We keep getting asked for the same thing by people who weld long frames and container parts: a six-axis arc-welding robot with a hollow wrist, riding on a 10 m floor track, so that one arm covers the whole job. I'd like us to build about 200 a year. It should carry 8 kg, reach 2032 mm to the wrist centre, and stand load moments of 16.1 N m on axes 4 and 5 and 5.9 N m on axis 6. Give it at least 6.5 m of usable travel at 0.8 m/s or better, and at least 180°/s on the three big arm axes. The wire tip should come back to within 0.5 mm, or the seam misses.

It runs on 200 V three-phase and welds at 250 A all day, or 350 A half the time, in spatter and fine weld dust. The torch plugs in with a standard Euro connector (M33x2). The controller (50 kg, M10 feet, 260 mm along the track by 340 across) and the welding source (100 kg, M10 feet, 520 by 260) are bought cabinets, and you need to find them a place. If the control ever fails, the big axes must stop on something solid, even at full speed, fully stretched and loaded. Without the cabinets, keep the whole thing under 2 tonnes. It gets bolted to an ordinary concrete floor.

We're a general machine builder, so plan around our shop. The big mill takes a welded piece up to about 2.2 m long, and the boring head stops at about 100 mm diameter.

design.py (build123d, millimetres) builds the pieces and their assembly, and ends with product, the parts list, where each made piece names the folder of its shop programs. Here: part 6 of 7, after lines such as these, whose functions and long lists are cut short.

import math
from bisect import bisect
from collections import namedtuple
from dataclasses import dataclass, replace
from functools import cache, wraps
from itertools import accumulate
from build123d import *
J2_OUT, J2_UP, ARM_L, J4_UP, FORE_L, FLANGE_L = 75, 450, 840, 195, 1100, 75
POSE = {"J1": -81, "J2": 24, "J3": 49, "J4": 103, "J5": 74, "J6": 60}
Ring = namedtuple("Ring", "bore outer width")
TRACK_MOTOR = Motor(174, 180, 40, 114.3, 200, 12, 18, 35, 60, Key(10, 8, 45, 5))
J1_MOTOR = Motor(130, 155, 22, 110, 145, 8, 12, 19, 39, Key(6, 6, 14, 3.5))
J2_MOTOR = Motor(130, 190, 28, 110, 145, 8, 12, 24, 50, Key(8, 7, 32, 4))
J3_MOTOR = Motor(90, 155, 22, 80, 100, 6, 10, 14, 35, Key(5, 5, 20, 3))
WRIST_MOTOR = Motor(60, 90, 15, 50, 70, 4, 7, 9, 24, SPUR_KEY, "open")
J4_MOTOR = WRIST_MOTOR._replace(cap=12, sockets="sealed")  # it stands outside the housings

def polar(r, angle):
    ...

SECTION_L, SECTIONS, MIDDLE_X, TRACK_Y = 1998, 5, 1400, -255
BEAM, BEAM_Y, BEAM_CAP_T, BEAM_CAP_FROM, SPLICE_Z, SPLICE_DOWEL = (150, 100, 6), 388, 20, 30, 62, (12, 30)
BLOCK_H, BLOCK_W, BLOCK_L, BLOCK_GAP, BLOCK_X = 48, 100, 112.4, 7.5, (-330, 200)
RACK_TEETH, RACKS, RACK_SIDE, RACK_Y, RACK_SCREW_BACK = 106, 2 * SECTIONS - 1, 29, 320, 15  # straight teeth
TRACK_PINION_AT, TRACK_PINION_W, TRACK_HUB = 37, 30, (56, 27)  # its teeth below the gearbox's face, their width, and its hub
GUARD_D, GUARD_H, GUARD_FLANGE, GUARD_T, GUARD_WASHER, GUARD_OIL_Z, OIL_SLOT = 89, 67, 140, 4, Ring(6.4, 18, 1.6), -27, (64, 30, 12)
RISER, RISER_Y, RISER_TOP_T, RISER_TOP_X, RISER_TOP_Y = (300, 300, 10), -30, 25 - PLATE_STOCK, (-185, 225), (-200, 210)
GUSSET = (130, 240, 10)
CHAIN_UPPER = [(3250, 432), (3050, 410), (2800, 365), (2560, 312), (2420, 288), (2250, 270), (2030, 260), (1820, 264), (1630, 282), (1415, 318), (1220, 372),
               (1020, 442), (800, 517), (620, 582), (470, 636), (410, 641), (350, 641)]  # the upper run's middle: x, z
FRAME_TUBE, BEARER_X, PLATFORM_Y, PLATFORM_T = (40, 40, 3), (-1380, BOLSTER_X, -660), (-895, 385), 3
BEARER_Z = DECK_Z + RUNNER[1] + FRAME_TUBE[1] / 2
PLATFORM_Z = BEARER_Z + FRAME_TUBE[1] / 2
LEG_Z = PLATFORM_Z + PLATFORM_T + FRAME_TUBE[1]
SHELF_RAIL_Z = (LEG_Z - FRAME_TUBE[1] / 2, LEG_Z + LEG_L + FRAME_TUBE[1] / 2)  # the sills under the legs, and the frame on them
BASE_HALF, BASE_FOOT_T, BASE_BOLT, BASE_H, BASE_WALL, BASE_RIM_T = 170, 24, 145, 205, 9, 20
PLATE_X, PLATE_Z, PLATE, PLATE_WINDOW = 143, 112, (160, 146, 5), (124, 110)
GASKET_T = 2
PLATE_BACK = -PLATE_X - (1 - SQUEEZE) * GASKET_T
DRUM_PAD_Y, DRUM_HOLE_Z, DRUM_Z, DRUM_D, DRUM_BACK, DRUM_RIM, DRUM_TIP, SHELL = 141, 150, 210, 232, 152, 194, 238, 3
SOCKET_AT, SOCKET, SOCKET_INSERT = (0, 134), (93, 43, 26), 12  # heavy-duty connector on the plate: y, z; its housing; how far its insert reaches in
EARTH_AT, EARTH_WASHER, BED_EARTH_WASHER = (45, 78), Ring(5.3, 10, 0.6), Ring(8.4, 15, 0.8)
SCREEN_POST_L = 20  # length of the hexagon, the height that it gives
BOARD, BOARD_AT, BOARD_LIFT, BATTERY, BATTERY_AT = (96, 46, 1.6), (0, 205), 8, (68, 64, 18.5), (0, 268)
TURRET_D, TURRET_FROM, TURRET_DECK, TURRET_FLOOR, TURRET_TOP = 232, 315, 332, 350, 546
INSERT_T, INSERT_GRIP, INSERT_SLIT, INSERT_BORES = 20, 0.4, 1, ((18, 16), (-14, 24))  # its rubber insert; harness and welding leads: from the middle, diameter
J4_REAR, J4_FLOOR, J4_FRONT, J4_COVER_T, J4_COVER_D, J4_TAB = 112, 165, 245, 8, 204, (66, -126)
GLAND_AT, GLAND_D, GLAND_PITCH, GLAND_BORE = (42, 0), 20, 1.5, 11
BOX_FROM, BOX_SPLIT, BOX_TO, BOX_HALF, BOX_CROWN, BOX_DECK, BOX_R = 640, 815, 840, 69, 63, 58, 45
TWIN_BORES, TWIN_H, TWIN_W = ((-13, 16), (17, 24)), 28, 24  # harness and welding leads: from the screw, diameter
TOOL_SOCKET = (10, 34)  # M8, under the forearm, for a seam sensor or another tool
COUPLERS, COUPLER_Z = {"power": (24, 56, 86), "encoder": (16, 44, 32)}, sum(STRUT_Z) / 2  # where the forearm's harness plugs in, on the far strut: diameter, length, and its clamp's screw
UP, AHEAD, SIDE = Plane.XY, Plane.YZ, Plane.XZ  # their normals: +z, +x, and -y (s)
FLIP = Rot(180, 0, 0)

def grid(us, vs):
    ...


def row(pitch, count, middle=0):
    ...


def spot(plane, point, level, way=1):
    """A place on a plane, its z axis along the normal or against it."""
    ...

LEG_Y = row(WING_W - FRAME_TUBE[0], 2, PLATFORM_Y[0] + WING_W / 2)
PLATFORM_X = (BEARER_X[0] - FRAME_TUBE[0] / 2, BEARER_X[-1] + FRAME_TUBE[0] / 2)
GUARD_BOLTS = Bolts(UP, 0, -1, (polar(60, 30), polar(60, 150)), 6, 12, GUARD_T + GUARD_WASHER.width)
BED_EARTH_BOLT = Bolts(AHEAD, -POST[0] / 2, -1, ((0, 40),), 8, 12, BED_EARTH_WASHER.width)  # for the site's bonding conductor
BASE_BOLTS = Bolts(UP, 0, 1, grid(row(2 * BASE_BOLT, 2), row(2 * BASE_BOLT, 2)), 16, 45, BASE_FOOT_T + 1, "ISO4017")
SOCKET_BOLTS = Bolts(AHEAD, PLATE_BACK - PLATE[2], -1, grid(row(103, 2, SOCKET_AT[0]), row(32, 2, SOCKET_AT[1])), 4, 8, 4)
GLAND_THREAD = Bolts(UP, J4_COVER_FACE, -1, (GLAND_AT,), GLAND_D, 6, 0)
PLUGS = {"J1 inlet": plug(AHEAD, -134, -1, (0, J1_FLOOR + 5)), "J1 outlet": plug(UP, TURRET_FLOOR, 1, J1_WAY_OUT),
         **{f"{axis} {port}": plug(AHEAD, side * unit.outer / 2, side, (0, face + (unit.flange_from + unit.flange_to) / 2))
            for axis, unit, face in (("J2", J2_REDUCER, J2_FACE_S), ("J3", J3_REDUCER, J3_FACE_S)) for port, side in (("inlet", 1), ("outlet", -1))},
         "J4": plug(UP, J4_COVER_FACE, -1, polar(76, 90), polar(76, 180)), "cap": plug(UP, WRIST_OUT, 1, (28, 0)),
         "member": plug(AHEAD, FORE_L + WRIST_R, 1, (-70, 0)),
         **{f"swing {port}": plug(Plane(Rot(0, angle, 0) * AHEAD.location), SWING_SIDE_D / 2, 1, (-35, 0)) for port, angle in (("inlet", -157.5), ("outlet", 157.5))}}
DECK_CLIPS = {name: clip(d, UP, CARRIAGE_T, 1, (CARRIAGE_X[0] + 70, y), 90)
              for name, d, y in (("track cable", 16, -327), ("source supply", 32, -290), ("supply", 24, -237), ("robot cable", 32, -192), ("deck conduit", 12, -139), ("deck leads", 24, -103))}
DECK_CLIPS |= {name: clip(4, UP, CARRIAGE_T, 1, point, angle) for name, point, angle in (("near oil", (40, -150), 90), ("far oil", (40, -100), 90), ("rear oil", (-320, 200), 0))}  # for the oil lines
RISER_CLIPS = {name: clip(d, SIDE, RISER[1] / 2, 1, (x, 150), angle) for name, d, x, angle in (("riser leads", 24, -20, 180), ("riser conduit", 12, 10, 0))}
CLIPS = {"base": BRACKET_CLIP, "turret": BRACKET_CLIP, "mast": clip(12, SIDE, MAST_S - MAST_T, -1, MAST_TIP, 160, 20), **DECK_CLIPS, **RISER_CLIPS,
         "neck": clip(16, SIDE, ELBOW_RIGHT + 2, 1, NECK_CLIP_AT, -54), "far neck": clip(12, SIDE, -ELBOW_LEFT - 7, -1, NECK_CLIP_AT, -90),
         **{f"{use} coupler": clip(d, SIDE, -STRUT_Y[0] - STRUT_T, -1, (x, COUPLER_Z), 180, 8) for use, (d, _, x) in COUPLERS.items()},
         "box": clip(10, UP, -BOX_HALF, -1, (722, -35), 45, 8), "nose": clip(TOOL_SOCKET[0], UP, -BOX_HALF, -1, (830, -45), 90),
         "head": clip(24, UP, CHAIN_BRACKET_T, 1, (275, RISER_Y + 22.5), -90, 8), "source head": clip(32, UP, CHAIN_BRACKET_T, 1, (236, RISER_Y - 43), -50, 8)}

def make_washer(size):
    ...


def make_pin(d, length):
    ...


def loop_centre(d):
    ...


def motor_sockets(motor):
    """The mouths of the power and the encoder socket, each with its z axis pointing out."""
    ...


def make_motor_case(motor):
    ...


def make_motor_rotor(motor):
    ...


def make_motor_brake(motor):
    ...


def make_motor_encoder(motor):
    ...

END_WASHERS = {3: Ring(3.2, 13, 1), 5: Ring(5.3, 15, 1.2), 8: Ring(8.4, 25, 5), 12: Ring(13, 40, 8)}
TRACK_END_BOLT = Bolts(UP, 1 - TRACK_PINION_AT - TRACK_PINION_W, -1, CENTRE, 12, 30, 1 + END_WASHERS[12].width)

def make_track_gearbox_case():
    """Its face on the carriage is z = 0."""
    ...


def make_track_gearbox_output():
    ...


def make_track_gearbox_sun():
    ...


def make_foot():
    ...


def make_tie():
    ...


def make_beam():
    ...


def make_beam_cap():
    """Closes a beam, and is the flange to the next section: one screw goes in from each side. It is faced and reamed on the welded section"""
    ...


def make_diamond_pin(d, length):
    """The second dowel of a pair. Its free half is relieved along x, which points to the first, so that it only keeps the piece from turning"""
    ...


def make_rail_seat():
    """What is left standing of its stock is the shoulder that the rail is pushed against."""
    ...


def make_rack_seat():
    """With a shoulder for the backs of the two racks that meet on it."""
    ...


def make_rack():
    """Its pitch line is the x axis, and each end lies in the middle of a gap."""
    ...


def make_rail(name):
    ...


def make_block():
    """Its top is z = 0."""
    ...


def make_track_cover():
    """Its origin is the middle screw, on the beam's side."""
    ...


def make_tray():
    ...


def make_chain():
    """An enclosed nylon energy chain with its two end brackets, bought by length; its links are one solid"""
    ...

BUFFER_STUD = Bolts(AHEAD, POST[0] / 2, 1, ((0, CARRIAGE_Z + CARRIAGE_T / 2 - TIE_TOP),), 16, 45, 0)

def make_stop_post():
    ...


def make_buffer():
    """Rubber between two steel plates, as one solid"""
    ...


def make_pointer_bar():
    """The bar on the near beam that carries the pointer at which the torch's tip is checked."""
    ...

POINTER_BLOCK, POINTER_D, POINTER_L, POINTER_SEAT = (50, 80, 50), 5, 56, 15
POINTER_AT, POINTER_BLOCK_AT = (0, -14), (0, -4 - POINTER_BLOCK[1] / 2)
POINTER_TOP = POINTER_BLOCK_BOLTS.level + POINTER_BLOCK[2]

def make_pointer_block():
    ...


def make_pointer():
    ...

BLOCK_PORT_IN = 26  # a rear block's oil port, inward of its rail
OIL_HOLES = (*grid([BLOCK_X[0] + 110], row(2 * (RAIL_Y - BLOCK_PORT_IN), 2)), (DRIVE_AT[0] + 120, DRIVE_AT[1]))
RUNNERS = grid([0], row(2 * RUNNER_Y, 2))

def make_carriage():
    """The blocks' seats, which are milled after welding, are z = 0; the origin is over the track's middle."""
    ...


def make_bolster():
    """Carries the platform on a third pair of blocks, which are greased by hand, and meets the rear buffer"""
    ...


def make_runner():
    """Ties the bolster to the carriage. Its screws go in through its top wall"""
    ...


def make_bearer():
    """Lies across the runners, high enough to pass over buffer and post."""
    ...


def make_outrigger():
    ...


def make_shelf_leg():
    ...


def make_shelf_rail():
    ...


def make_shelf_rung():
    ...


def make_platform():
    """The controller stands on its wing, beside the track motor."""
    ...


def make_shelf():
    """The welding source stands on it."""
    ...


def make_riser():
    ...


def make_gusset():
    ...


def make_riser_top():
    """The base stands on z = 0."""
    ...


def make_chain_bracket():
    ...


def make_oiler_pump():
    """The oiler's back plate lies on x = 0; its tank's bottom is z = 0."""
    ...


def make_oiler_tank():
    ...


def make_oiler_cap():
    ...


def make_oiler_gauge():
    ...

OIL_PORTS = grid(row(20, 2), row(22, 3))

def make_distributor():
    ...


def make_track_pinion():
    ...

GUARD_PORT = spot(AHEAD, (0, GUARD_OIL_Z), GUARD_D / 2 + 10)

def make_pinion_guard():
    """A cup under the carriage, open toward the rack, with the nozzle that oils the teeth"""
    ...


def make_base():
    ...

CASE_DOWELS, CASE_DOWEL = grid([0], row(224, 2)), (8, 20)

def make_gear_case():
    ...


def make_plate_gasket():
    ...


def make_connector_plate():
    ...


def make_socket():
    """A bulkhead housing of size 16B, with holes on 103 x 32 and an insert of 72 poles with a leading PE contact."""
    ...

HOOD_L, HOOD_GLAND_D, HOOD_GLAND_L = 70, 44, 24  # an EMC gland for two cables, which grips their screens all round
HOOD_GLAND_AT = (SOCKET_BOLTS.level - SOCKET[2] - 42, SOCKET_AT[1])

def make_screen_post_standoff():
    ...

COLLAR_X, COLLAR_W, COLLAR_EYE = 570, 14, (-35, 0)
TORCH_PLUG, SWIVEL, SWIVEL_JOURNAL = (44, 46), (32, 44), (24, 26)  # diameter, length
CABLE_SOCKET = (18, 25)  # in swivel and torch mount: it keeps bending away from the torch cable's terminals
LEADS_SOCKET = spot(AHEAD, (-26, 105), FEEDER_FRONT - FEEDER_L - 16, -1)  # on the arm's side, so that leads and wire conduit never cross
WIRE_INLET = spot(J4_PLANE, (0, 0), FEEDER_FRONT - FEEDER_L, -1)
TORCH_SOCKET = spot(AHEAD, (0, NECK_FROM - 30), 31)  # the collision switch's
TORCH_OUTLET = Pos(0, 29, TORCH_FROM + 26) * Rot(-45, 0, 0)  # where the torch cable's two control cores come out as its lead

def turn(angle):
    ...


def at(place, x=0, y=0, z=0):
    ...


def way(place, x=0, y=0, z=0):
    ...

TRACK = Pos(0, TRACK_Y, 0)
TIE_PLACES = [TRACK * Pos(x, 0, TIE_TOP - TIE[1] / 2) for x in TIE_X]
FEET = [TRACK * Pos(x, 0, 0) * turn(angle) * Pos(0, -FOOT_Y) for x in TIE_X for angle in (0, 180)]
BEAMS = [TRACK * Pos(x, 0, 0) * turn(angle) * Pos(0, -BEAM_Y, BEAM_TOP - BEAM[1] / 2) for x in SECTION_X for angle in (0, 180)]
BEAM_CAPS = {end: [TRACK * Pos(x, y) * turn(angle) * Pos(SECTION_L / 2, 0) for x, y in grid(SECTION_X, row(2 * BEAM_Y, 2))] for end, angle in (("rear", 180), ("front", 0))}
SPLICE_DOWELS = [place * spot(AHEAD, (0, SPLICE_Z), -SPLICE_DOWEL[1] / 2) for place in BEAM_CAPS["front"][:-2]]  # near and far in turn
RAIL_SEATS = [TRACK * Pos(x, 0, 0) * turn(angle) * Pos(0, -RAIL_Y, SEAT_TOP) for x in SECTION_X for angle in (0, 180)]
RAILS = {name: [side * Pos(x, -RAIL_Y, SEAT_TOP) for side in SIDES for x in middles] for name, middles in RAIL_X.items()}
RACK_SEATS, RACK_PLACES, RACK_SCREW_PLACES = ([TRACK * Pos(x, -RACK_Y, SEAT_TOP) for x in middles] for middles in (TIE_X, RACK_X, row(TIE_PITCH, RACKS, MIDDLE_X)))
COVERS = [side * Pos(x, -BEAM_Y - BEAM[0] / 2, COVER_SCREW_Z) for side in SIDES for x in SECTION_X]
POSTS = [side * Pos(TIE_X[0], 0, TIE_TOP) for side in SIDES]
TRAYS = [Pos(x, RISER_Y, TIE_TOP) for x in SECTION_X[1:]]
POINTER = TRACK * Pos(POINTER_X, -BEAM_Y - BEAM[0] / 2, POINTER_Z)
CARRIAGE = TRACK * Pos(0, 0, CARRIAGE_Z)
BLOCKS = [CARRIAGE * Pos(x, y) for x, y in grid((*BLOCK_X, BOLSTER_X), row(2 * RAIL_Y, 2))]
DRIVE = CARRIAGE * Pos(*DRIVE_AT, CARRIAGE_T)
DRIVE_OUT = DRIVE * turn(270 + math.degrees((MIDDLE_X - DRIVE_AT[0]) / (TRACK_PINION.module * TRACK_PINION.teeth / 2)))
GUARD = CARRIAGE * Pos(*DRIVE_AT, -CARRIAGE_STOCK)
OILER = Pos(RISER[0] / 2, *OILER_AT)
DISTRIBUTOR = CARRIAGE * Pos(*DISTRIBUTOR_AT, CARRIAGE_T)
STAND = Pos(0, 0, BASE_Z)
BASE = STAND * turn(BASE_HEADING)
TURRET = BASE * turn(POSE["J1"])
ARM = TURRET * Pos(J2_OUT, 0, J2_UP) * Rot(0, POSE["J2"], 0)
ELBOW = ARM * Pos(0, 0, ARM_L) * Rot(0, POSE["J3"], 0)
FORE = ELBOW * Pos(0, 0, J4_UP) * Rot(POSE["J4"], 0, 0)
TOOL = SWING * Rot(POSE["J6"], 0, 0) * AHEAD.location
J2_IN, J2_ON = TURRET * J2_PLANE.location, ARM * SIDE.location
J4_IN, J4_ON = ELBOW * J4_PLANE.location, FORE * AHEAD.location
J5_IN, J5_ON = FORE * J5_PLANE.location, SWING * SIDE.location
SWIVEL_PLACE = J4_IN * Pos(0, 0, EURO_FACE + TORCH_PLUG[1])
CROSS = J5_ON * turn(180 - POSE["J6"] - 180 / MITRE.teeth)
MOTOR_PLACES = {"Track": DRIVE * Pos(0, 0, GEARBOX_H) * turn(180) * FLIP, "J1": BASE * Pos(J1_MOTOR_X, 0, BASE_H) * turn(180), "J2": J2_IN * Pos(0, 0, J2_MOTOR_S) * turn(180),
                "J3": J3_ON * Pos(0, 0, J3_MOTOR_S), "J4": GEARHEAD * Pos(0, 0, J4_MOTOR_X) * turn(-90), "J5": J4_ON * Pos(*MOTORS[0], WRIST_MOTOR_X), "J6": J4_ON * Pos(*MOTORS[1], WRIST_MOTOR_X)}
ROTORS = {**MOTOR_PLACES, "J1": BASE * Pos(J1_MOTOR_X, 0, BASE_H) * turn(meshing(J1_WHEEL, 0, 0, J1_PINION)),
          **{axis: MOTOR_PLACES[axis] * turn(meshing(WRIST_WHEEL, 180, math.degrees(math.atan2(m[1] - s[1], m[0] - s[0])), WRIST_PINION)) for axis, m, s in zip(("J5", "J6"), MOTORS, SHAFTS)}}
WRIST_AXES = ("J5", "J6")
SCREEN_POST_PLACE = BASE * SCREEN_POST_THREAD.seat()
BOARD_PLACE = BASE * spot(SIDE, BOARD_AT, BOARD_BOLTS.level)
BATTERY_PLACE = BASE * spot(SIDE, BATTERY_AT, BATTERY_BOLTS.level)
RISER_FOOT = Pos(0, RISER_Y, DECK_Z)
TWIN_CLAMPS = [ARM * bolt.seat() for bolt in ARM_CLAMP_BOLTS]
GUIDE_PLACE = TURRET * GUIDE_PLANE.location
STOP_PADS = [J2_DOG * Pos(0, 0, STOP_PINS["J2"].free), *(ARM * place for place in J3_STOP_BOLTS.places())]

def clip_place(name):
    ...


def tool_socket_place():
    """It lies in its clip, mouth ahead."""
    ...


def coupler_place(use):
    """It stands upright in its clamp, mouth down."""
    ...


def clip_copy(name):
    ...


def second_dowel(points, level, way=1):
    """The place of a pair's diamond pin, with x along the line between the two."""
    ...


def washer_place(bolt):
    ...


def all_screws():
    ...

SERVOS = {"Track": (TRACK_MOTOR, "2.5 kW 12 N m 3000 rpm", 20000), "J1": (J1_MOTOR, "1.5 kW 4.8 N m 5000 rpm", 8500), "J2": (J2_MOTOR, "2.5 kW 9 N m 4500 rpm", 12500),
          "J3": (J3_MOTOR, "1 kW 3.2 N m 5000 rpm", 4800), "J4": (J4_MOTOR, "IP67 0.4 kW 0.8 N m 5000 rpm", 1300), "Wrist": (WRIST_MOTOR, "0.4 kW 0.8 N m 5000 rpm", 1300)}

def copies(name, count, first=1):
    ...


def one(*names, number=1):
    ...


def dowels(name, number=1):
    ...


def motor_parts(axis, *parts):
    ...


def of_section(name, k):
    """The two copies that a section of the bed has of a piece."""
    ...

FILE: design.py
# ---------------------------------------------------------------- order of assembly
def order():
    def put(names, toward=None, travel=100):
        names = [names if names[0] == "@" or names[-2] == "-" else f"{names}-1"] if isinstance(names, str) else names
        return {"put": names, **({"from": toward, "travel": travel} if toward else {})}

    def screwed(holds, beyond=10):
        group = [screw for screw in all_screws() if screw.holds == holds]
        return put([screw.name for screw in group], way(group[0].place, z=1), group[0].size[2] + beyond)

    def sidled(holds, side, far=300):
        step = screwed(holds)
        return {"put": step["put"], "path": [[(step["travel"] + 10) * v for v in step["from"]], [far * v for v in side]]}

    def clipped(*names):
        return [step for name in names for step in (put(clip_copy(name), way(clip_place(name), z=1), 40), screwed(f"{name} clip"))]

    def group(name, *steps):
        return {"group": name, "steps": list(steps)}

    def bearing(name, *numbers):
        parts = ["outer ring", "inner ring", *(["balls"] if name in ("J1 bearing", "J4 bearing") else [])]
        return [f"{name} {part}-{k}" for k in numbers or [1] for part in parts]

    def reducer(axis):
        return one(*(f"{axis} reducer {part}" for part in ("case", "carrier", "input")))

    def both(place):
        return way(place, z=1), way(place, z=-1)

    (up, down), (right, left), (ahead, behind), (outward, inward), (tool, _) = both(BASE), both(J2_IN), both(J4_IN), both(J5_IN), both(TOOL)
    along, back, near, far = [1, 0, 0], [-1, 0, 0], [0, -1, 0], [0, 1, 0]
    track = [
        *(group(f"section {k + 1}", put(of_section("Beam", k)), put(of_section("Tie", k), down), put(copies("Foot", 4, 4 * k + 1), down),
                put(of_section("Beam cap", k), back), put(of_section("Beam cap", SECTIONS + k), along), put(of_section("Rail seat", k), up), put(of_section("Rack seat", k), up),
                *([put(f"Stop post-{1 + bool(k)}", up)] if k in (0, SECTIONS - 1) else []), *([put(one("Splice dowel", "Diamond pin", number=k + 1), along)] if k < SECTIONS - 1 else [])) for k in range(SECTIONS)),
        put("@section 1"), *(put(f"@section {k + 1}", along) for k in range(1, SECTIONS)), screwed("front splices"), screwed("rear splices"),
        put(copies("Rack", RACKS), up), screwed("racks"), *(put([rail], up) for name, places in RAILS.items() for rail in copies(name, len(places))), *map(screwed, RAILS),
        *(put(copies("Guide block", 2, first), back, 2 * SECTION_L) for first in (3, 1, 5)),
        put(copies("Tray", len(TRAYS)), up, 250), screwed("trays"), put("Buffer-1", along, 60), put("Buffer-2", back, 60),
        put("Bed lock washer-1", back), screwed("rear earth"), put("Bed lock washer-2", along), screwed("front earth"),
        group("carriage", put("Carriage"), put("Riser", up), put(copies("Gusset", 4), up, 350), put("Riser top", up),
              put("Pinion guard", down), put(copies("Guard washer", 2), down), screwed("guard"), *clipped(*DECK_CLIPS, *RISER_CLIPS)),
        group("track gearbox", put(one("Track gearbox case", "Track gearbox output", "Track gearbox sun")), put("Track pinion", down), put("End washer M12", down), screwed("track pinion")),
        put("@carriage", up, 150), screwed("blocks", 60), put("@track gearbox", up, 150), sidled("gearbox front", along, 35), sidled("gearbox rear", back, 35),
        put(motor_parts("Track"), up), screwed("track motor"),
        put(one("Oiler pump", "Oiler tank", "Oiler cap", "Oiler gauge"), along), screwed("oiler"), put("Oil distributor", up), screwed("distributor"),
        group("platform", put(copies("Runner", 2)), put(copies("Bearer", 3), up), put(copies("Outrigger", 2), along), put("Platform", up),
              put(copies("Shelf rail", 2), up), put(copies("Shelf leg", 6), up), put(copies("Shelf rail", 2, 3), up), put(copies("Shelf rung", 3), up), put("Shelf", up)),
        put("Bolster", up), screwed("bolster"), put("@platform", up), screwed("runners", 60),
        put(copies("Track cover", SECTIONS), near), screwed("near covers"), put(copies("Track cover", SECTIONS, SECTIONS + 1), far), screwed("far covers"),
        group("pointer", put("Pointer bar"), put("Pointer block", up), screwed("pointer block"), put("Pointer", up), screwed("gauge")), put("@pointer", near), screwed("pointer bar"),
        put("Chain bracket", up), screwed("chain bracket"), {"put": ["Energy chain-1"], "in_place": "threaded"}, screwed("chain foot"), screwed("chain head"), *clipped("head", "source head")]
    base = [
        group("J1 motor", put(motor_parts("J1")), put("J1 pinion", up), put("End washer M8", up), screwed("J1 pinion")),
        group("J1 reducer", put([*reducer("J1"), "J1 reducer seal-1"]), put("J1 wheel", down), screwed("J1 wheel"), put(bearing("J1 bearing"), down)),
        group("J1", put("Gear case"), put("J1 seal", up, 120), put("J1 O-ring", up), put("@J1 reducer", up, 120), screwed("J1 case"),
              put("J1 sleeve", up, 130), screwed("sleeve"), put("J1 motor O-ring", down), put("@J1 motor", down), screwed("J1 motor"), put("Harness bracket-1", down), screwed("base bracket"), *clipped("base")),
        put("Base", up), put(copies("Base washer", 4), up), screwed("base"), put(dowels("Case"), up),
        put("@J1", up, 200), screwed("gear case"), put("Drum", along), screwed("drum"), put("Screen post", along), put("Board", along), screwed("board"),
        put("Earth lock washer-6", along), screwed("screen earth"), put("Battery", along), screwed("battery"),
        put("J1 stop pin", up), put("J1 outlet O-ring", up), put("Turret", up), screwed("J1 output"), put("J2 seal", right), put("J2 O-ring", right)]
    arm = [
        group("upper arm", put("Upper arm"), put(reducer("J2"), left), screwed("J2 case"), put(reducer("J3"), left), screwed("J3 case"), put(copies("Window cover", 2), left), screwed("windows"),
              put("J2 stop pin", left), screwed("J3 stops"), put(copies("Stop pad", len(STOP_PADS)), left)),
        put("@upper arm", right), screwed("J2 output"), put(motor_parts("J2"), left, 220), screwed("J2 motor"),
        group("mast", put("Mast"), put("Cable guide", left), screwed("cable guide"), put("Guide insert", left), put("Guide washer", way(TURRET, x=-1)), screwed("guide insert")),
        put("@mast", up, 220), screwed("mast"),
        group("bracket", put("Harness bracket-2"), *clipped("turret")), put("@bracket", up, 220), screwed("turret bracket"), *clipped("mast"), put("Mast washer", right, 20), put("Mast nut", right, 20),
        put(copies("Twin clamp", 2), way(ARM, x=-1)), screwed("arm foot clamp"), screwed("arm head clamp"),
        group("tube", put("Forearm"), put("J4 spindle", behind), screwed("tube"), put(one("Dowel", "Forearm diamond pin"), ahead), put("J4 seal-1", behind), put(bearing("J4 bearing", 2), behind)),
        group("gearhead", put(one("J4 gearhead case", "J4 gearhead output", "J4 gearhead sun")), put("J4 pinion", ahead), put("End washer M5-1", ahead), screwed("J4 pinion")),
        group("J4 cover", put("J4 cover"), put("J4 liner", ahead), put("J4 seal-2", ahead, 170)),
        group("elbow", put("Elbow"), put("J3 seal", right), put("J3 O-ring", right),
              put("@tube", ahead),  # a split ring under the spindle's flange pushes the seal home
              put(bearing("J4 bearing", 1), behind), put("J4 shim", behind), put("J4 wheel", behind), screwed("J4 wheel"), put(dowels("J4"), behind), put("@J4 cover", behind, 170), screwed("J4 cover"),
              put("J4 eccentric", behind), put("@gearhead", behind), put(motor_parts("J4"), behind), screwed("J4 motor"), put("Eccentric washer", behind), screwed("J4 eccentric"),
              put("@nose", ahead, 740), sidled("box", inward), put("Gland", behind, 40), *clipped("neck", "far neck", "box", "nose"), put("Tool socket", ahead, 35)),
        put("@elbow", left), screwed("J3 output"), put(motor_parts("J3"), left), screwed("J3 motor")]
    wrist = [
        group("hollow gear", put("Hollow gear"), put("Wrist liner", way(TOOL, z=-1)), put(copies("J6 dowel", 2), tool), put(bearing("J6 bearing"), tool), put("Flange", tool), screwed("flange"), put("Pin-3", tool)),
        group("hub", put("J5 hub"), put(dowels("J5", 2), outward), put(bearing("Cross bearing", 1), outward), put(bearing("Cross bearing", 2), outward),
              put("Cross shim-1", inward), put("Cross gear", inward), put("Cross shim-2", outward), put("Key-1", way(CROSS, x=1)), put("Key-2", way(CROSS, x=-1))),
        group("swing", put("Swing body"), put("Liner seal", tool), put("@hollow gear", tool), put("J6 retainer", tool), screwed("J6 retainer"), put("J6 seal", tool),
              put(dowels("J5"), outward), put("@hub", outward), screwed("J5 hub")),
        *(group(f"{axis} shaft", put(f"{axis} hypoid pinion"), *(put(bearing("Thrust bearing", n), behind) for n in (2 * k - 1, 2 * k)), put(f"Lock nut-{k}", behind),
                put(f"Drive shaft-{k}", behind), put(f"Pin-{k}", outward)) for k, axis in enumerate(("J5", "J6"), 1)),
        group("J6 ring", put("J6 hypoid ring"), put(bearing("Cap bearing"), outward)),
        group("wrist", put("Wrist member"), put([*copies("Needle bearing cup", 2), *copies("Needle bearing needles", 2)], behind, 120), put("J5 seal", outward),
              put("J5 shim-1", outward), put(bearing("J5 bearing"), outward), put("J5 shim-2", outward), put("J5 retainer", outward), screwed("J5 retainer"), put("@swing", inward),
              put("J5 hypoid ring", outward), screwed("J5 ring"), put("@J6 ring", outward), put("Cross washer", outward), screwed("J6 ring"),
              put("@J5 shaft", behind, 150), put("@J6 shaft", behind, 150),  # each is screwed into the teeth of its ring
              put("Cap O-ring", outward), put("Wrist cap", outward), screwed("cap"), put(one("Dowel", "Forearm diamond pin", number=2), behind), put(copies("Thrust spacer", 2), behind, 150)),
        group("nose", put("Nose"), put(bearing("Shaft bearing", 1, 2), behind), put("@wrist", ahead, 160), screwed("wrist"), screwed("driver plugs"),
              {"put": copies("Spur key", 2), "path": [[4 * v for v in outward], [40 * v for v in behind]]}, put(copies("Wrist wheel", 2), behind), put(copies("End washer M3", 2), behind),
              screwed("J5 wheel"), screwed("J6 wheel"), put("Motor plate", behind),
              *(step for k, axis in enumerate(("J5", "J6"), 1)
                for step in (group(f"{axis} motor", put(motor_parts(axis)), put(f"Wrist pinion-{k}", ahead), screwed(f"{axis} pinion")), put(f"@{axis} motor", behind))),
              screwed("wrist motors"), screwed("spur plugs"), put("Guide pipe", behind, 150), put("Wire collar", behind, 500), put("Nose cover", outward), screwed("nose cover"))]
    dress = [
        group("plate", put("Connector plate"), put(one("Socket", "Hood"), near), screwed("socket"), put("Earth lock washer-1", far), screwed("earth")),
        put("Plate gasket", near), put("@plate", near), put(copies("Earth lock washer", 4, 2), near), screwed("plate"),
        put("Drum lid", along), screwed("lid"), put("Motor cover", outward), screwed("bay rear"), screwed("bay front"),
        put(copies("Strut", 2), behind, 30), sidled("struts", way(ELBOW, z=1)),
        group("feeder", put("Feeder drive"), put(one("Torch plug", "Torch swivel"), ahead)), put("@feeder", behind), screwed("feeder"), put("Feeder case", behind, 180), screwed("feeder case"),
        *clipped("power coupler", "encoder coupler"), put(one("Power coupler", "Encoder coupler"), way(ELBOW, z=1), 25),
        put("Insulator", tool), screwed("insulator"), put(one("Torch mount", "Torch neck", "Torch nozzle"), tool), screwed("torch", 120),
        *(screwed(f"{name} plug") for name in PLUGS), screwed("J3 dogs")]
    return [*track, *base, *wrist, *arm, *dress]


# ---------------------------------------------------------------- wiring
# The controller and the welding source ride on the platform. They are cabinets of their own and are left out, and their cables end open at the carriage's rear edge
# 200 V three-phase, 16 A: by the energy chain's 4x4 cable to the controller, whose safety circuit drops the amplifiers' contactor and the brakes.
# Safety: the cell's fixed stop buttons, gate switch and light curtain, in two channels each, and its reset and start buttons reach that circuit by the chain's screened 16x0.34 cable
# 200 V three-phase, 40 A: by the chain's 4x10 cable to the welding source, which draws 23 A at 250 A of arc, and 37 A at 350. Its shielding gas comes through the chain too.
# Motors: an amplifier channel each (Track 10 A, J1 7 A, J2 9 A, J3 5 A, J4 to J6 2.5 A), by the robot cable, the Arm harness and, for J5 and J6, the Forearm harness; or by the Track harness.
# 24 V, 10 A, from the controller: a brake output for each motor (0.8 A at most), the oiler (0.9 A), the safety loops, the tool socket, and the input of the torch's collision switch: 6.7 A in all, each output fused at 2 A.
# 5 V, 2 A, from the controller: to the track's encoder, and to the arm's six through the board in the base (0.15 A each); their data pairs go to the serial inputs.
# The 5 V pair of the arm's encoders is thicker than the other cores: 0.25 mm2 in the arm, and 0.5 in the robot cable.
# 6 V from the battery: by the board to the arm's encoders, and back along the robot cable to the controller, which links it to the VBAT core of the track's encoder.
# Welding source: 250 A without end, 350 A at 50 % duty, by the welding lead, 24 V and 5 A to the feeder's motor and gas valve by its control cable.
# The welding current returns from the work by the 95 mm2 lead in the chain; the insulator keeps it out of the wrist.
# Earth: by the socket's leading PE contact to a welded splice, and from there to each motor and to the connector plate, whose serrated washers take it on to base and carriage.
# Each power plug with a metal shell takes it on a leading PE contact that is bonded to the shell; the coupler's is crimped on the earths of both J5 and J6. The bed has a stud at each end.
# Screens (FG): the encoders' meet on the board, are earthed to the base beside it, and go on through the socket to the controller. They have no link to the encoders' 0 V.
# The robot cable is two screened cables, one for power and one of twisted pairs; a row of the socket's contacts stays empty between the two.
PHASES = {"J1": (16, 7), "J2": (16, 9), "J3": (18, 5), "J4": (22, 2.5), "J5": (22, 2.5), "J6": (22, 2.5)}  # AWG, amps
BRAKE_AMPS, WELDING_AMPS, TORCH_STRANDS = 0.8, 250, 6
POWER_PINS = [("U", "red"), ("V", "white"), ("W", "black"), ("PE", "green-yellow"), ("BK+", "brown"), ("BK-", "blue")]
CONNECTORS = {"Track": ("M23 6", "M12 8"), "J1": ("Mini-Fit 2x3", "DF11 2x3"), "J2": ("M23 6", "M12 8"), "J3": ("M17 6", "M12 8"), "J4": ("M12 power 6", "M12 8"),
              **dict.fromkeys(WRIST_AXES, ("Micro-Fit 2x3", "DF11 2x3"))}
COUPLER_PLUGS, BASE_PLUG = {"power": "M23 12", "encoder": "M12 12"}, "heavy-duty 72+PE"
SIGNAL_PIN, TOOL_PIN, TOOL_NETS, SWITCH_NETS = 37, 57, ["+24V", "TOOL", "0V"], ["COLLISION+", "COLLISION-"]  # the socket's first contacts for the board and for the tool socket
SAFETY_NETS = [f"{loop}_{way}" for loop in ("STOP1", "STOP2", "GATE1", "GATE2", "CURTAIN1", "CURTAIN2", "RESET", "START") for way in ("OUT", "IN")]
CORE_COLOURS = ["white", "brown", "green", "yellow", "grey", "pink", "blue", "red", "black", "violet"]


def encoder_nets(*axes):
    return ["+5V", "GND", *(f"{axis}_{line}" for axis in axes for line in ("DP", "DN")), "VBAT", "FG"]


def power_nets(*axes):
    return [*(f"{axis}_{net}" for axis in axes for net, _ in POWER_PINS if net != "PE"), "PE"]


ENCODER_GROUPS = {"J2": ("J1", "J2", "J3"), "J3": ("J4", *WRIST_AXES)}  # the axes on each of the board's headers
BOARD_PINS = {"J1": [net for axes in ENCODER_GROUPS.values() for net in encoder_nets(*axes)],
              **{ref: [net for axis in axes for net in encoder_nets(axis)] for ref, axes in ENCODER_GROUPS.items()}, "J4": ["BAT", "GND"], "J5": ["FG"]}


def end(copy, by, place, **more):
    return {"on": copy, "by": by, "at": at(place), "out": way(place, z=1), "row": way(place, x=1), **more}


def motor_ends(axis):
    motor = SERVOS.get(axis, SERVOS["Wrist"])[0]
    hosts = motor_parts(axis, "stator" if motor.sockets == "side" else "encoder") * 2
    more = {"after": f"@{axis} motor"} if axis in ("J1", *WRIST_AXES) else {}  # plugged before they go into their housings
    more |= {"exit": way(ELBOW, 0, *polar(1, 60))} if axis == "J4" else {}  # angled, to clear the feeder
    return {f"{axis} {use}": end(host, by, MOTOR_PLACES[axis] * socket, keyed="by the axis on its label, and by its length", **more)
            for use, host, by, socket in zip(("power", "encoder"), hosts, CONNECTORS[axis], motor_sockets(motor))}


def open_end(name):
    """Behind its clip on the deck."""
    x, z = loop_centre(CLIPS[name].d)
    return {"by": "open", "body": "carriage", "at": at(clip_place(name), x, 66, z), "out": [1, 0, 0]}


def in_clips(*names):
    return {name: {"by": clip_copy(name), "at": at(clip_place(name), x, 0, z), "along": way(clip_place(name), y=1)} for name in names for x, z in [loop_centre(CLIPS[name].d)]}


def up_the_arm(bore):
    """The holds of the harness (0) or the welding leads (1): the guide on the turret, and the two clamps on the upper arm."""
    return {"guide": hold(GUIDE_PLACE, (INSERT_BORES[bore][0], 0, 0), (0, 0, 1), by="Guide insert-1"),
            **{name: hold(place, (TWIN_BORES[bore][0], 0, TWIN_H / 2), (0, 1, 0), by=f"Twin clamp-{k}") for k, (name, place) in enumerate(zip(("arm foot", "arm head"), TWIN_CLAMPS), 1)}}


def hold(frame, point, along, **by):
    return {**by, "at": at(frame, *point), "along": way(frame, *along)}


def led(frame, *points):
    return [at(frame, *point) for point in points]


def covered(cover, *via):
    return {"via": list(via), "cover": cover}


def cable(kind, d, start, finish, nets=(), first=(1, 1), amps=0.15, supply=0):
    """More than ten cores are black and numbered. supply: the mm2 of the encoders' 5 V pair, where it is thicker than the rest."""
    colours = CORE_COLOURS if len(nets) <= len(CORE_COLOURS) else ["black"] * len(nets)
    colours = [f"{colour} {supply} mm2" if supply and net in ("+5V", "GND") else colour for net, colour in zip(nets, colours)]
    cores = [[net, "PE", "PE", "green-yellow", 0] if net.endswith("PE") else [net, str(first[0] + k), str(first[1] + k), colours[k], amps[k] if isinstance(amps, list) else amps] for k, net in enumerate(nets)]
    return {"kind": kind, "d": d, "from": start, "to": finish, **({"cores": cores} if cores else {})}


def contacts(plug, share=0, earth=None):
    """One motor's U, V, W, earth, BK+ and BK- in a plug with a PE contact; share: how many motors come before it there."""
    pins = [f"{plug}.{5 * share + pin}" for pin in range(1, 6)]
    return [*pins[:3], earth or f"{plug}.PE", *pins[3:]]


def motor_contacts(axis):
    """The round plugs have 5 + PE; the plastic housings, which lie shut in, have six like contacts."""
    return [f"{axis} power.{pin + 1}" for pin in range(len(POWER_PINS))] if "-Fit" in CONNECTORS[axis][0] else contacts(f"{axis} power")


def power_wires(axis, starts, finishes):
    (gauge, amps), brake = PHASES[axis], 22 if axis == "J4" else 24
    return [[net if net == "PE" else f"{axis}_{net}", starts[k], finishes[k], f"AWG{brake if k > 3 else gauge} flex PTFE 600 V {colour}", (amps, amps, amps, 0, BRAKE_AMPS, BRAKE_AMPS)[k]]
            for k, (net, colour) in enumerate(POWER_PINS)]


def encoder_cable(axis, start, finish, first):
    return cable("6x0.08 screened twisted-pair robot cable", 5, start, finish, encoder_nets(axis), first, supply=0.25)


def arm_harness():
    powered = lambda axis: contacts("power coupler", WRIST_AXES.index(axis)) if axis in WRIST_AXES else motor_contacts(axis)
    read = lambda axis: ("encoder coupler", 1 + 6 * WRIST_AXES.index(axis)) if axis in WRIST_AXES else (f"{axis} encoder", 1)
    wires = [wire for k, axis in enumerate(PHASES) for wire in power_wires(axis, contacts("socket", k, "earth splice.1"), powered(axis))]
    cables = [*(encoder_cable(axis, f"board {ref}", to, (1 + 6 * k, pin)) for ref, axes in ENCODER_GROUPS.items() for k, axis in enumerate(axes) for to, pin in [read(axis)]),
              *(cable("10x0.14 screened twisted-pair cable", 6.2, "socket", "board J1", encoder_nets(*axes), (SIGNAL_PIN + 10 * k, 1 + 10 * k), 0.5, supply=0.25) for k, axes in enumerate(ENCODER_GROUPS.values()))]
    wires += [[net, f"socket.{TOOL_PIN + k}", f"tool.{1 + k}", f"AWG22 flex {colour}", 0.02] for k, (net, colour) in enumerate(zip(TOOL_NETS, ("brown", "black", "blue")))]
    wires += [["PE", "earth splice.1", to, "AWG14 green-yellow"] for to in ("socket.PE", "earth.1")]
    ends = {"socket": end("Socket-1", BASE_PLUG, BASE * spot(AHEAD, SOCKET_AT, SOCKET_BOLTS.level + SOCKET_INSERT), amps=10),
            "earth": {"on": "Connector plate-1", "by": "ring M5", "at": at(BASE, PLATE_BACK, *EARTH_AT), "out": way(BASE, y=-1), "row": way(BASE, x=1)},
            "earth splice": hold(BASE, (-80, 35, 50), (-4, -5, 0), by="splice", body="carriage"),
            "tool": end("Nose-1", "M8 3", tool_socket_place() * Pos(0, 0, -TOOL_SOCKET[1]) * FLIP, drawn="Tool socket-1", fitted_in_place=True),
            **{f"board {ref}": {"board": "Board-1", "ref": ref} for ref in ("J1", "J2", "J3")}, **{name: each for axis in ("J1", "J2", "J3", "J4") for name, each in motor_ends(axis).items()},
            "power coupler": end("Power coupler-1", COUPLER_PLUGS["power"], coupler_place("power"), after="Power coupler-1"),
            "encoder coupler": end("Encoder coupler-1", COUPLER_PLUGS["encoder"], coupler_place("encoder"), after="Encoder coupler-1", exit=way(ELBOW, 1, 1))}
    holds = {**in_clips("base", "turret", "neck", "far neck", "box"), **up_the_arm(0),
             "plate": hold(BASE, (-45, 50, 100), (0, 1, -1)), "floor": hold(BASE, (-20, 45, 28), (0, 1, 0)), "side": hold(BASE, (-20, -30, 28), (0, 1, 0)),
             "drum": hold(BASE, (0, -180, DRUM_HOLE_Z), (0, 1, 0)), "shoulder": hold(TURRET, (-50, 45, 535), (-1, 1, 0)),
             "elbow": hold(ELBOW, (245, -25, 42), (0, 1, 0)), "strut": hold(ELBOW, (120, 40, 42), (-2, 1, 0))}
    runs = [["socket", 83, *led(BASE, (-52, 12, 130)), "plate"], ["plate", 100, *led(BASE, (-54, 64, 60)), "earth splice"], ["earth splice", 100, *led(BASE, (-105, 8, 56), (-135, 10, 75)), "earth"],
            ["plate", 105, *led(BASE, (-20, 60, 80), (0, 25, 74)), "J1 power"], ["plate", 95, *led(BASE, (-35, 80, 58)), "floor"], ["floor", 75, "side"],
            ["side", 170, *led(BASE, (-20, -70, 50), (-8, -35, 74)), "J1 encoder"], covered("sleeve", "side", 235, *led(BASE, (-10, -85, 70), (0, -100, 135), (0, -135, DRUM_HOLE_Z)), "drum"),
            *(["drum", 105, *led(BASE, (x, -215, 185)), f"board {ref}"] for ref, x in (("J1", -14), ("J2", 0), ("J3", 14))),
            ["floor", 95, *led(BASE, (-16, 8, 42)), "base"], covered("sleeve", "base", 420, *led(BASE, (-6, 0, BASE_H)), *led(TURRET, (-6, 0, TURRET_FLOOR)), "turret"),
            covered("sleeve", "turret", 105, *led(TURRET, (-22, 12, 518)), "shoulder"),
            covered("sleeve", "shoulder", 190, *led(TURRET, (-105, 105, 515), (-100, 135, 470)), "J2 power"), ["shoulder", 210, *led(TURRET, (-95, 95, 505), (-85, 130, 442)), "J2 encoder"],
            covered("sleeve", "shoulder", 260, *led(TURRET, (-108, 78, 495), (-138, 70, 415)), "guide"),
            covered("sleeve", "guide", 700, *led(TURRET, (-142, -70, 365), (-155, -140, 385), (-168, -142, 500)), *led(ARM, (-190, -139, 170)), "arm foot"),
            covered("sleeve", "arm foot", 388, *led(ARM, (-152, -139, 500)), "arm head"),
            covered("sleeve", "arm head", 520, *led(ARM, (-100, -165, 760), (-20, -185, 740), (60, -160, 680)), *led(ELBOW, (140, -85, -25)), "neck"),
            covered("sleeve", "neck", 95, *led(ELBOW, (228, -60, 38)), "elbow"),
            covered("sleeve", "elbow", 245, *led(ELBOW, (232, 60, 20), (160, 105, -8)), "J3 power"), ["elbow", 250, *led(ELBOW, (228, 60, 34), (160, 105, 14)), "J3 encoder"],
            covered("sleeve", "elbow", 105, *led(ELBOW, (228, 12, 45)), "far neck"), covered("sleeve", "far neck", 58, "strut"),
            covered("sleeve", "strut", 304, *led(ELBOW, (70, 88, 55), (-4, 96, 66), (-34, 88, 115), (-34, 52, 165)), "J4 power"),
            ["strut", 294, *led(ELBOW, (70, 82, 60), (0, 88, 84), (-26, 84, 118), (-28, 56, 150)), "J4 encoder"],
            covered("sleeve", "strut", 98, *led(ELBOW, (98, 52, 25), (80, 54, 8)), "power coupler"), ["strut", 150, *led(ELBOW, (95, 72, 48), (62, 104, 58)), "encoder coupler"],
            covered("conduit 7", "elbow", 700, *led(ELBOW, (265, 20, 10), (380, 10, -60), (540, 20, -30)), *led(FORE, (660, -120, -80)), "box"),
            covered("sleeve", "box", 88, "tool")]
    return {"name": "Arm", "after": "J3 motor stator-1", "ends": ends, "holds": holds, "runs": runs, "cables": cables, "wires": wires}

def forearm_harness():
    """The wearing part that twists with J4. It is plugged to the wrist motors and laid along the guide pipe on the bench; its tails are drawn through collar and gland, and then get their couplers."""
    ends = {**motor_ends("J5"), **motor_ends("J6"),
            **{use: end("Strut-1", COUPLER_PLUGS[use], coupler_place(use) * Pos(0, 0, -length) * FLIP, drawn=f"{use.title()} coupler-1", fitted_in_place=True, after=f"{use.title()} coupler-1")
               for use, (_, length, _) in COUPLERS.items()}}
    holds = {"gland": hold(J4_IN, (*GLAND_AT, GLAND_THREAD.level - 15), (0, 0, 1), by="Gland-1", after="Gland-1"), "pipe": hold(FORE, (COLLAR_X, *COLLAR_EYE), (1, 0, 0), by="Wire collar-1"),
             "bay": hold(FORE, (COLLAR_X + 40, *COLLAR_EYE), (1, 0, 0))}
    runs = [covered("sleeve", "power", 66, *led(ELBOW, (64, 48, 188)), "gland"), ["encoder", 112, *led(ELBOW, (28, 47, 184)), "gland"],
            covered("braid", "gland", 535, *(at(J4_IN, *polar(33.5, POSE["J4"] * k / 4 + 45 * k), 150 + 95 * k) for k in range(4)), "pipe"), ["pipe", 40, "bay"],
            *(["bay", 108, f"{axis} {use}"] for axis in WRIST_AXES for use in COUPLERS)]
    return {"name": "Forearm", "after": "Wire collar-1", "ends": ends, "holds": holds, "runs": runs,
            "wires": [wire for k, axis in enumerate(WRIST_AXES) for wire in power_wires(axis, contacts("power", k), motor_contacts(axis))],
            "cables": [encoder_cable(axis, "encoder", f"{axis} encoder", (1 + 6 * k, 1)) for k, axis in enumerate(WRIST_AXES)]}


def switch_pair(start, finish):
    return [[net, f"{start}.{k}", f"{finish}.{k}", f"AWG22 flex {colour}", 0.02] for k, (net, colour) in enumerate(zip(SWITCH_NETS, ("brown", "black")), 1)]


def welding_harnesses():
    leads = {"name": "Welding leads",
             "ends": {"source": open_end("deck leads"), "feeder": end("Feeder case-1", "mould", ELBOW * LEADS_SOCKET)},
             "holds": {**in_clips("deck leads", "riser leads"), **up_the_arm(1)},
             "runs": [["source", 66, "deck leads"], covered("ties", "deck leads", 490, [-150, -350, 296], [-55, -270, 320], "riser leads"),
                      covered("ties", "riser leads", 1330, [-50, -260, 590], [-200, -270, 640], [-340, -130, 620], [-330, 80, 740], *led(TURRET, (-195, 125, 360)), "guide"),
                      covered("ties", "guide", 880, *led(TURRET, (-182, -80, 365), (-222, -122, 415), (-204, -114, 535)), *led(ARM, (-200, -110, 170)), "arm foot"),
                      covered("ties", "arm foot", 384, *led(ARM, (-152, -109, 500)), "arm head"),
                      covered("ties", "arm head", 1210, *led(ARM, (-180, -115, 850)), *led(ELBOW, (-480, -105, -110), (-600, -70, 20)), "feeder")],
             "wires": [["WELD", f"source.{pin}", f"feeder.{pin}", "50 mm2 flex PTFE red", WELDING_AMPS / 2] for pin in (7, 8)],
             "cables": [cable("gas hose 10x5, red", 10, "source", "feeder"), cable("6x0.5 robot cable, black", 7, "source", "feeder", ["FEED+", "FEED-", "GAS+", "GAS-", *SWITCH_NETS], amps=4 * [4.2] + 2 * [0.02])]}
    conduit = {"name": "Wire conduit", "ends": {"drum": open_end("deck conduit"), "feeder": end("Feeder case-1", "fitting", ELBOW * WIRE_INLET)}, "holds": in_clips("deck conduit", "riser conduit", "mast"),
               "runs": [["drum", 66, "deck conduit"], ["deck conduit", 585, [-120, -380, 292], [15, -280, 320], "riser conduit"],
                        ["riser conduit", 1200, [10, -280, 580], [-150, -330, 620], [-300, -200, 720], *led(TURRET, (-235, -40, 420)), "mast"],
                        ["mast", 1910, *led(TURRET, (-360, -40, 740), (-60, -20, 1200)), *led(ELBOW, (-520, 0, 40), (-450, 0, J4_UP)), "feeder"]],
               "cables": [cable("wire conduit hose 11x5, red", 11, "drum", "feeder")]}
    # The torch cable is a through-arm cable: six fine-stranded cores, gas hose, wire liner and the collision switch's pair in a spatter-proof braid.
    # Nothing else runs through the wrist, and its rear end turns freely on the swivel.
    torch = {"name": "Torch cable", "after": "@feeder", "holds": {},
             "ends": {"feeder": end("Torch swivel-1", "screw", SWIVEL_PLACE * Pos(0, 0, SWIVEL[1] - CABLE_SOCKET[1]), pitch=3),
                      "torch": end("Torch mount-1", "screw", TOOL * Pos(0, 0, FLANGE_L + CABLE_SOCKET[1]) * FLIP, pitch=3)},
             "runs": [covered("braid", "feeder", 1196, *led(FORE, (J4_REAR, 0, 0), (BOX_TO, 0, 0), (1000, 5, 20), (1095, 0, 8)), "torch")],
             "wires": [*(["WELD", f"feeder.{k}", f"torch.{k}", "10 mm2 flex PTFE black", round(WELDING_AMPS / TORCH_STRANDS)] for k in range(3, TORCH_STRANDS + 3)), *switch_pair("feeder", "torch")],
             "cables": [cable("gas hose 5x3, black", 5, "feeder", "torch"), cable("wire liner hose 4x2, black", 4, "feeder", "torch")]}
    coil = [(x - 24, y - 14, 225 + angle / 25 + polar(40, angle + 45)[0]) for angle in range(135, 676, 30) for x, y in [polar(68, angle)]]  # its spare length, round the torch's neck
    switch = {"name": "Switch lead", "holds": {}, "wires": switch_pair("outlet", "switch"),
              "ends": {"outlet": end("Torch mount-1", "lead", TOOL * TORCH_OUTLET), "switch": end("Torch mount-1", "M8 3", TOOL * TORCH_SOCKET)},
              "runs": [covered("sleeve", "outlet", 1100, *led(TOOL, (-10, 48, 145), *coil, (75, -32, 255), (118, -10, 195), (115, 0, 138)), "switch") | {"dressed": True}]}
    return [leads, conduit, torch, switch]


def carriage_harnesses():
    gland = BASE * spot(SIDE, HOOD_GLAND_AT, -SOCKET[0] / 2 - HOOD_GLAND_L, -1)
    ports = [DISTRIBUTOR * Pos(*port, 62) for port in OIL_PORTS]
    block = lambda k, y: end(f"Guide block-{k + 1}", "fitting", BLOCKS[k] * spot(AHEAD, (y, -9), BLOCK_L / 2), after=f"Guide block-{k + 1}")
    oiled = {"Near front": (3, block(2, 0), [["outlet", 355, *led(CARRIAGE, (285, -220, 110), (325, -345, 5)), "point"]]),
             "Far front": (5, block(3, 0), [["outlet", 635, *led(CARRIAGE, (285, -80, 110), (325, 345, 5)), "point"]]),
             "Near rear": (1, block(0, BLOCK_PORT_IN), [["outlet", 275, *led(CARRIAGE, (200, -145, 125)), "near oil"],
                                                        ["near oil", 455, *led(CARRIAGE, (-70, -190, 26), (-170, -350, 45), (*OIL_HOLES[0], 10)), "point"]]),
             "Far rear": (2, block(1, -BLOCK_PORT_IN), [["outlet", 285, *led(CARRIAGE, (200, -110, 125)), "far oil"], ["far oil", 560, *led(CARRIAGE, (-200, -70, 26), (-300, 50, 26)), "rear oil"],
                                                        ["rear oil", 330, *led(CARRIAGE, (-295, 340, 35), (-250, 368, 50), (*OIL_HOLES[1], 10)), "point"]]),
             "Pinion": (0, end("Pinion guard-1", "fitting", GUARD * GUARD_PORT, after="Pinion guard-1"), [["outlet", 290, *led(CARRIAGE, (210, -215, 130), (*OIL_HOLES[2], 40), (*OIL_HOLES[2], -5)), "point"]])}
    return [
        {"name": "Battery", "after": "Battery-1", "ends": {"cells": end("Battery-1", "lead", BATTERY_PLACE * spot(AHEAD, (-22, 9), BATTERY[0] / 2)), "board": {"board": "Board-1", "ref": "J4"}}, "holds": {},
         "runs": [covered("twisted", "cells", 110, *led(BATTERY_PLACE, (58, -35, 16), (40, -70, 34)), "board")], "wires": [["BAT", "cells.1", "board.1", "AWG24 red", 0.01], ["GND", "cells.2", "board.2", "AWG24 black", 0.01]]},
        {"name": "Screen earth", "after": "Board-1", "holds": {},
         "ends": {"board": {"board": "Board-1", "ref": "J5"},
                  "post": {"on": "Screen post-1", "by": "ring M5", "at": at(SCREEN_POST_PLACE, z=SCREEN_POST_L), "out": way(SCREEN_POST_PLACE, x=-1), "row": way(SCREEN_POST_PLACE, z=1)}},
         "runs": [["board", 95, *led(BOARD_PLACE, (-52, -16, 24), (-62, -42, 12)), "post"]], "wires": [["FG", "board.1", "post.1", "1.5 mm2 flex green-yellow"]]},
        {"name": "Robot cable", "ends": {"controller": open_end("robot cable"), "hood": end("Socket-1", BASE_PLUG, gland, drawn="Hood-1", amps=10)}, "holds": in_clips("robot cable"),
         "runs": [["controller", 66, "robot cable"], ["robot cable", 730, [-220, -410, 380], [-240, -320, 580], [-190, -225, 715], "hood"]],
         "cables": [cable("34x1.5 screened cable, black", 21.4, "controller", "hood", power_nets(*PHASES), amps=[each for _, amps in PHASES.values() for each in (amps, amps, amps, BRAKE_AMPS, BRAKE_AMPS)]),
                    cable("24x0.25 screened twisted-pair cable, black", 10.8, "controller", "hood", BOARD_PINS["J1"] + TOOL_NETS, (SIGNAL_PIN, SIGNAL_PIN), 0.5, supply=0.5)]},
        {"name": "Track", "ends": {"controller": open_end("track cable"), **motor_ends("Track"), "oiler": end("Oiler pump-1", "M8 3", OILER * spot(SIDE, (70, 165), 70))},
         "holds": {**in_clips("track cable"), "motor": hold(CARRIAGE, (-270, -300, 80), (1, 0, 2))},
         "runs": [["controller", 66, "track cable"], ["track cable", 105, "motor"], *(["motor", 340, *led(CARRIAGE, (-215, y, 260)), f"Track {use}"] for use, y in (("power", -305), ("encoder", -270))),
                  ["motor", 705, *led(CARRIAGE, (-180, -220, 130), (60, -130, 110), (190, -50, 200)), "oiler"]],
         "cables": [cable("6x1.5 cable, black", 9, "controller", "Track power", power_nets("TRACK"), amps=10),
                    cable("6x0.14 screened twisted-pair cable, black", 5, "controller", "Track encoder", encoder_nets("TRACK"), (7, 1)), cable("2x0.34 cable, grey", 4, "controller", "oiler", ["OIL+", "OIL-"], (13, 1), 0.9)]},
        {"name": "Supply", "holds": in_clips("head", "supply"),
         "ends": {"chain": end("Energy chain-1", "lead", spot(AHEAD, (RISER_Y, CHAIN_UPPER[-1][1] - 15), CHAIN_UPPER[-1][0], -1), pitch=4), "controller": open_end("supply")},
         "runs": [["chain", 76, "head"], ["head", 1020, [212, -70, 650], [200, -240, 630], [20, -370, 450], [-170, -455, 310], "supply"], ["supply", 66, "controller"]],
         "cables": [cable("4x4 chain cable, black", 14, "chain", "controller", ["L1", "L2", "L3", "PE"], amps=16), cable("PU hose 8x5, blue", 8, "chain", "controller"),
                    cable("16x0.34 screened chain cable, black", 9.5, "chain", "controller", SAFETY_NETS, (4, 4), 0.02)]},
        {"name": "Source supply", "holds": in_clips("source head", "source supply"),
         "ends": {"chain": end("Energy chain-1", "lead", spot(AHEAD, (RISER_Y - 36, CHAIN_UPPER[-1][1] - 7), CHAIN_UPPER[-1][0], -1), pitch=4), "source": open_end("source supply")},
         "runs": [["chain", 104, "source head"], ["source head", 1020, [232, -170, 640], [215, -290, 620], [20, -415, 455], [-170, -508, 315], "source supply"], ["source supply", 66, "source"]],
         "wires": [["WORK", "chain.5", "source.5", "95 mm2 silicone black", WELDING_AMPS]],
         "cables": [cable("4x10 chain cable, black", 16.6, "chain", "source", [f"SOURCE_{net}" for net in ("L1", "L2", "L3", "PE")], amps=27), cable("gas hose 10x5, black", 10, "chain", "source")]},
        {"name": "Oil feed", "ends": {"pump": end("Oiler pump-1", "fitting", OILER * spot(AHEAD, (45, 162), 132)), "inlet": end("Oil distributor-1", "fitting", ports[4])}, "holds": {},
         "runs": [["pump", 435, [330, -130, 490], [290, -330, 420], "inlet"]], "cables": [cable("nylon hose 4x2.5, white", 4, "pump", "inlet")]},
        *({"name": f"{name} oil line", "holds": in_clips(*(run[0] for run in runs[1:])), "ends": {"outlet": end("Oil distributor-1", "fitting", ports[port]), "point": served},
           "runs": runs, "cables": [cable("nylon hose 4x2.5, white", 4, "outlet", "point")]}
          for name, (port, served, runs) in oiled.items())]


if __name__ == "__main__":
    assembly = Compound(children=[
        *[place * make_foot() for place in FEET],  # Foot
        *[place * make_tie() for place in TIE_PLACES],  # Tie
        *[place * make_beam() for place in BEAMS],  # Beam
        *[place * make_beam_cap() for places in BEAM_CAPS.values() for place in places],  # Beam cap
        *[place * make_pin(*SPLICE_DOWEL) for place in SPLICE_DOWELS[::2]],  # Splice dowel
        *[place * make_diamond_pin(*SPLICE_DOWEL) for place in SPLICE_DOWELS[1::2]],  # Diamond pin
        *[place * make_rail_seat() for place in RAIL_SEATS],  # Rail seat
        *[place * make_rack_seat() for place in RACK_SEATS],  # Rack seat
        *[place * make_rail("Long end rail") for place in RAILS["Long end rail"]],  # Long end rail
        *[place * make_rail("Rail") for place in RAILS["Rail"]],  # Rail
        *[place * make_rail("Short end rail") for place in RAILS["Short end rail"]],  # Short end rail
        *[place * make_rack() for place in RACK_PLACES],  # Rack
        *[place * make_track_cover() for place in COVERS],  # Track cover
        *[place * make_tray() for place in TRAYS],  # Tray
        Pos(0, RISER_Y, 0) * make_chain(),  # Energy chain-1
        *[place * make_stop_post() for place in POSTS],  # Stop post
        *[place * BUFFER_STUD.places()[0] * make_buffer() for place in POSTS],  # Buffer
        *[place * BED_EARTH_BOLT.seat() * make_washer(BED_EARTH_WASHER) for place in POSTS],  # Bed lock washer
        POINTER * make_pointer_bar(),  # Pointer bar-1
        POINTER * make_pointer_block(),  # Pointer block-1
        POINTER * Pos(*POINTER_AT, POINTER_TOP - POINTER_SEAT + 1) * make_pointer(),  # Pointer-1
        *[place * make_block() for place in BLOCKS],  # Guide block
        CARRIAGE * make_carriage(),  # Carriage-1
        CARRIAGE * make_bolster(),  # Bolster-1
        *[CARRIAGE * Pos(*p) * make_runner() for p in RUNNERS],  # Runner
        *[TRACK * spot(SIDE, (x, BEARER_Z), -PLATFORM_Y[1]) * make_bearer() for x in BEARER_X],  # Bearer
        *[TRACK * spot(AHEAD, (y, BEARER_Z), PLATFORM_X[1]) * make_outrigger() for y in LEG_Y],  # Outrigger
        TRACK * Pos(0, 0, PLATFORM_Z) * make_platform(),  # Platform-1
        *[TRACK * Pos(*p, LEG_Z) * make_shelf_leg() for p in grid(BEARER_X, LEG_Y)],  # Shelf leg
        *[TRACK * spot(AHEAD, (y, z), PLATFORM_X[0]) * make_shelf_rail() for z, y in grid(SHELF_RAIL_Z, LEG_Y)],  # Shelf rail
        *[TRACK * spot(SIDE, (x, SHELF_RAIL_Z[1]), FRAME_TUBE[0] / 2 - LEG_Y[1]) * make_shelf_rung() for x in BEARER_X],  # Shelf rung
        TRACK * Pos(0, 0, SHELF_RAIL_Z[1] + FRAME_TUBE[1] / 2) * make_shelf(),  # Shelf-1
        RISER_FOOT * make_riser(),  # Riser-1
        *[RISER_FOOT * turn(angle) * spot(SIDE, (RISER[0] / 2, 0), s - GUSSET[2] / 2) * make_gusset() for angle in (180, 270) for s in row(220, 2)],  # Gusset
        STAND * make_riser_top(),  # Riser top-1
        STAND * make_chain_bracket(),  # Chain bracket-1
        DRIVE * make_track_gearbox_case(),  # Track gearbox case-1
        DRIVE_OUT * make_track_gearbox_output(),  # Track gearbox output-1
        DRIVE * turn(180) * make_track_gearbox_sun(),  # Track gearbox sun-1
        DRIVE_OUT * Pos(0, 0, -TRACK_PINION_AT - TRACK_PINION_W) * make_track_pinion(),  # Track pinion-1
        DRIVE_OUT * washer_place(TRACK_END_BOLT) * make_washer(END_WASHERS[12]),  # End washer M12-1
        GUARD * make_pinion_guard(),  # Pinion guard-1
        *[GUARD * place * FLIP * make_washer(GUARD_WASHER) for place in GUARD_BOLTS.places()],  # Guard washer
        OILER * make_oiler_pump(),  # Oiler pump-1
        OILER * make_oiler_tank(),  # Oiler tank-1
        OILER * make_oiler_cap(),  # Oiler cap-1
        OILER * make_oiler_gauge(),  # Oiler gauge-1
        DISTRIBUTOR * make_distributor(),  # Oil distributor-1
        MOTOR_PLACES["Track"] * make_motor_case(TRACK_MOTOR),  # Track motor stator-1
        ROTORS["Track"] * make_motor_rotor(TRACK_MOTOR),  # Track motor rotor-1
        MOTOR_PLACES["Track"] * make_motor_brake(TRACK_MOTOR),  # Track motor brake-1
        MOTOR_PLACES["Track"] * make_motor_encoder(TRACK_MOTOR),  # Track motor encoder-1
        MOTOR_PLACES["J1"] * make_motor_case(J1_MOTOR),  # J1 motor stator-1
        ROTORS["J1"] * make_motor_rotor(J1_MOTOR),  # J1 motor rotor-1
        MOTOR_PLACES["J1"] * make_motor_brake(J1_MOTOR),  # J1 motor brake-1
        MOTOR_PLACES["J1"] * make_motor_encoder(J1_MOTOR),  # J1 motor encoder-1
        MOTOR_PLACES["J2"] * make_motor_case(J2_MOTOR),  # J2 motor stator-1
        ROTORS["J2"] * make_motor_rotor(J2_MOTOR),  # J2 motor rotor-1
        MOTOR_PLACES["J2"] * make_motor_brake(J2_MOTOR),  # J2 motor brake-1
        MOTOR_PLACES["J2"] * make_motor_encoder(J2_MOTOR),  # J2 motor encoder-1
        MOTOR_PLACES["J3"] * make_motor_case(J3_MOTOR),  # J3 motor stator-1
        ROTORS["J3"] * make_motor_rotor(J3_MOTOR),  # J3 motor rotor-1
        MOTOR_PLACES["J3"] * make_motor_brake(J3_MOTOR),  # J3 motor brake-1
        MOTOR_PLACES["J3"] * make_motor_encoder(J3_MOTOR),  # J3 motor encoder-1
        MOTOR_PLACES["J4"] * make_motor_case(J4_MOTOR),  # J4 motor stator-1
        ROTORS["J4"] * make_motor_rotor(J4_MOTOR),  # J4 motor rotor-1
        MOTOR_PLACES["J4"] * make_motor_brake(J4_MOTOR),  # J4 motor brake-1
        MOTOR_PLACES["J4"] * make_motor_encoder(J4_MOTOR),  # J4 motor encoder-1
        *[MOTOR_PLACES[axis] * make_motor_case(WRIST_MOTOR) for axis in WRIST_AXES],  # Wrist motor stator
        *[ROTORS[axis] * make_motor_rotor(WRIST_MOTOR) for axis in WRIST_AXES],  # Wrist motor rotor
        *[MOTOR_PLACES[axis] * make_motor_brake(WRIST_MOTOR) for axis in WRIST_AXES],  # Wrist motor brake
        *[MOTOR_PLACES[axis] * make_motor_encoder(WRIST_MOTOR) for axis in WRIST_AXES],  # Wrist motor encoder
        BASE * make_base(),  # Base-1
        *[BASE * place * Pos(0, 0, -3) * make_washer(Ring(17, 30, 3)) for place in BASE_BOLTS.places()],  # Base washer
        BASE * Pos(*CASE_DOWELS[0], BASE_H - CASE_DOWEL[1] / 2) * make_pin(*CASE_DOWEL),  # Case dowel-1
        BASE * second_dowel(CASE_DOWELS, BASE_H - CASE_DOWEL[1] / 2) * make_diamond_pin(*CASE_DOWEL),  # Case diamond pin-1
        BASE * make_gear_case(),  # Gear case-1
        BASE * make_connector_plate(),  # Connector plate-1
        BASE * spot(AHEAD, (0, 0), (PLATE_BACK - PLATE_X - GASKET_T) / 2) * make_plate_gasket(),  # Plate gasket-1
        *[screw.place * FLIP * make_washer(EARTH_WASHER) for holds in ("earth", "plate", "screen earth") for screw in all_screws() if screw.holds == holds],  # Earth lock washer
        SCREEN_POST_PLACE * make_screen_post_standoff(),  # Screen post-1
        BASE * make_socket(),  # Socket-1
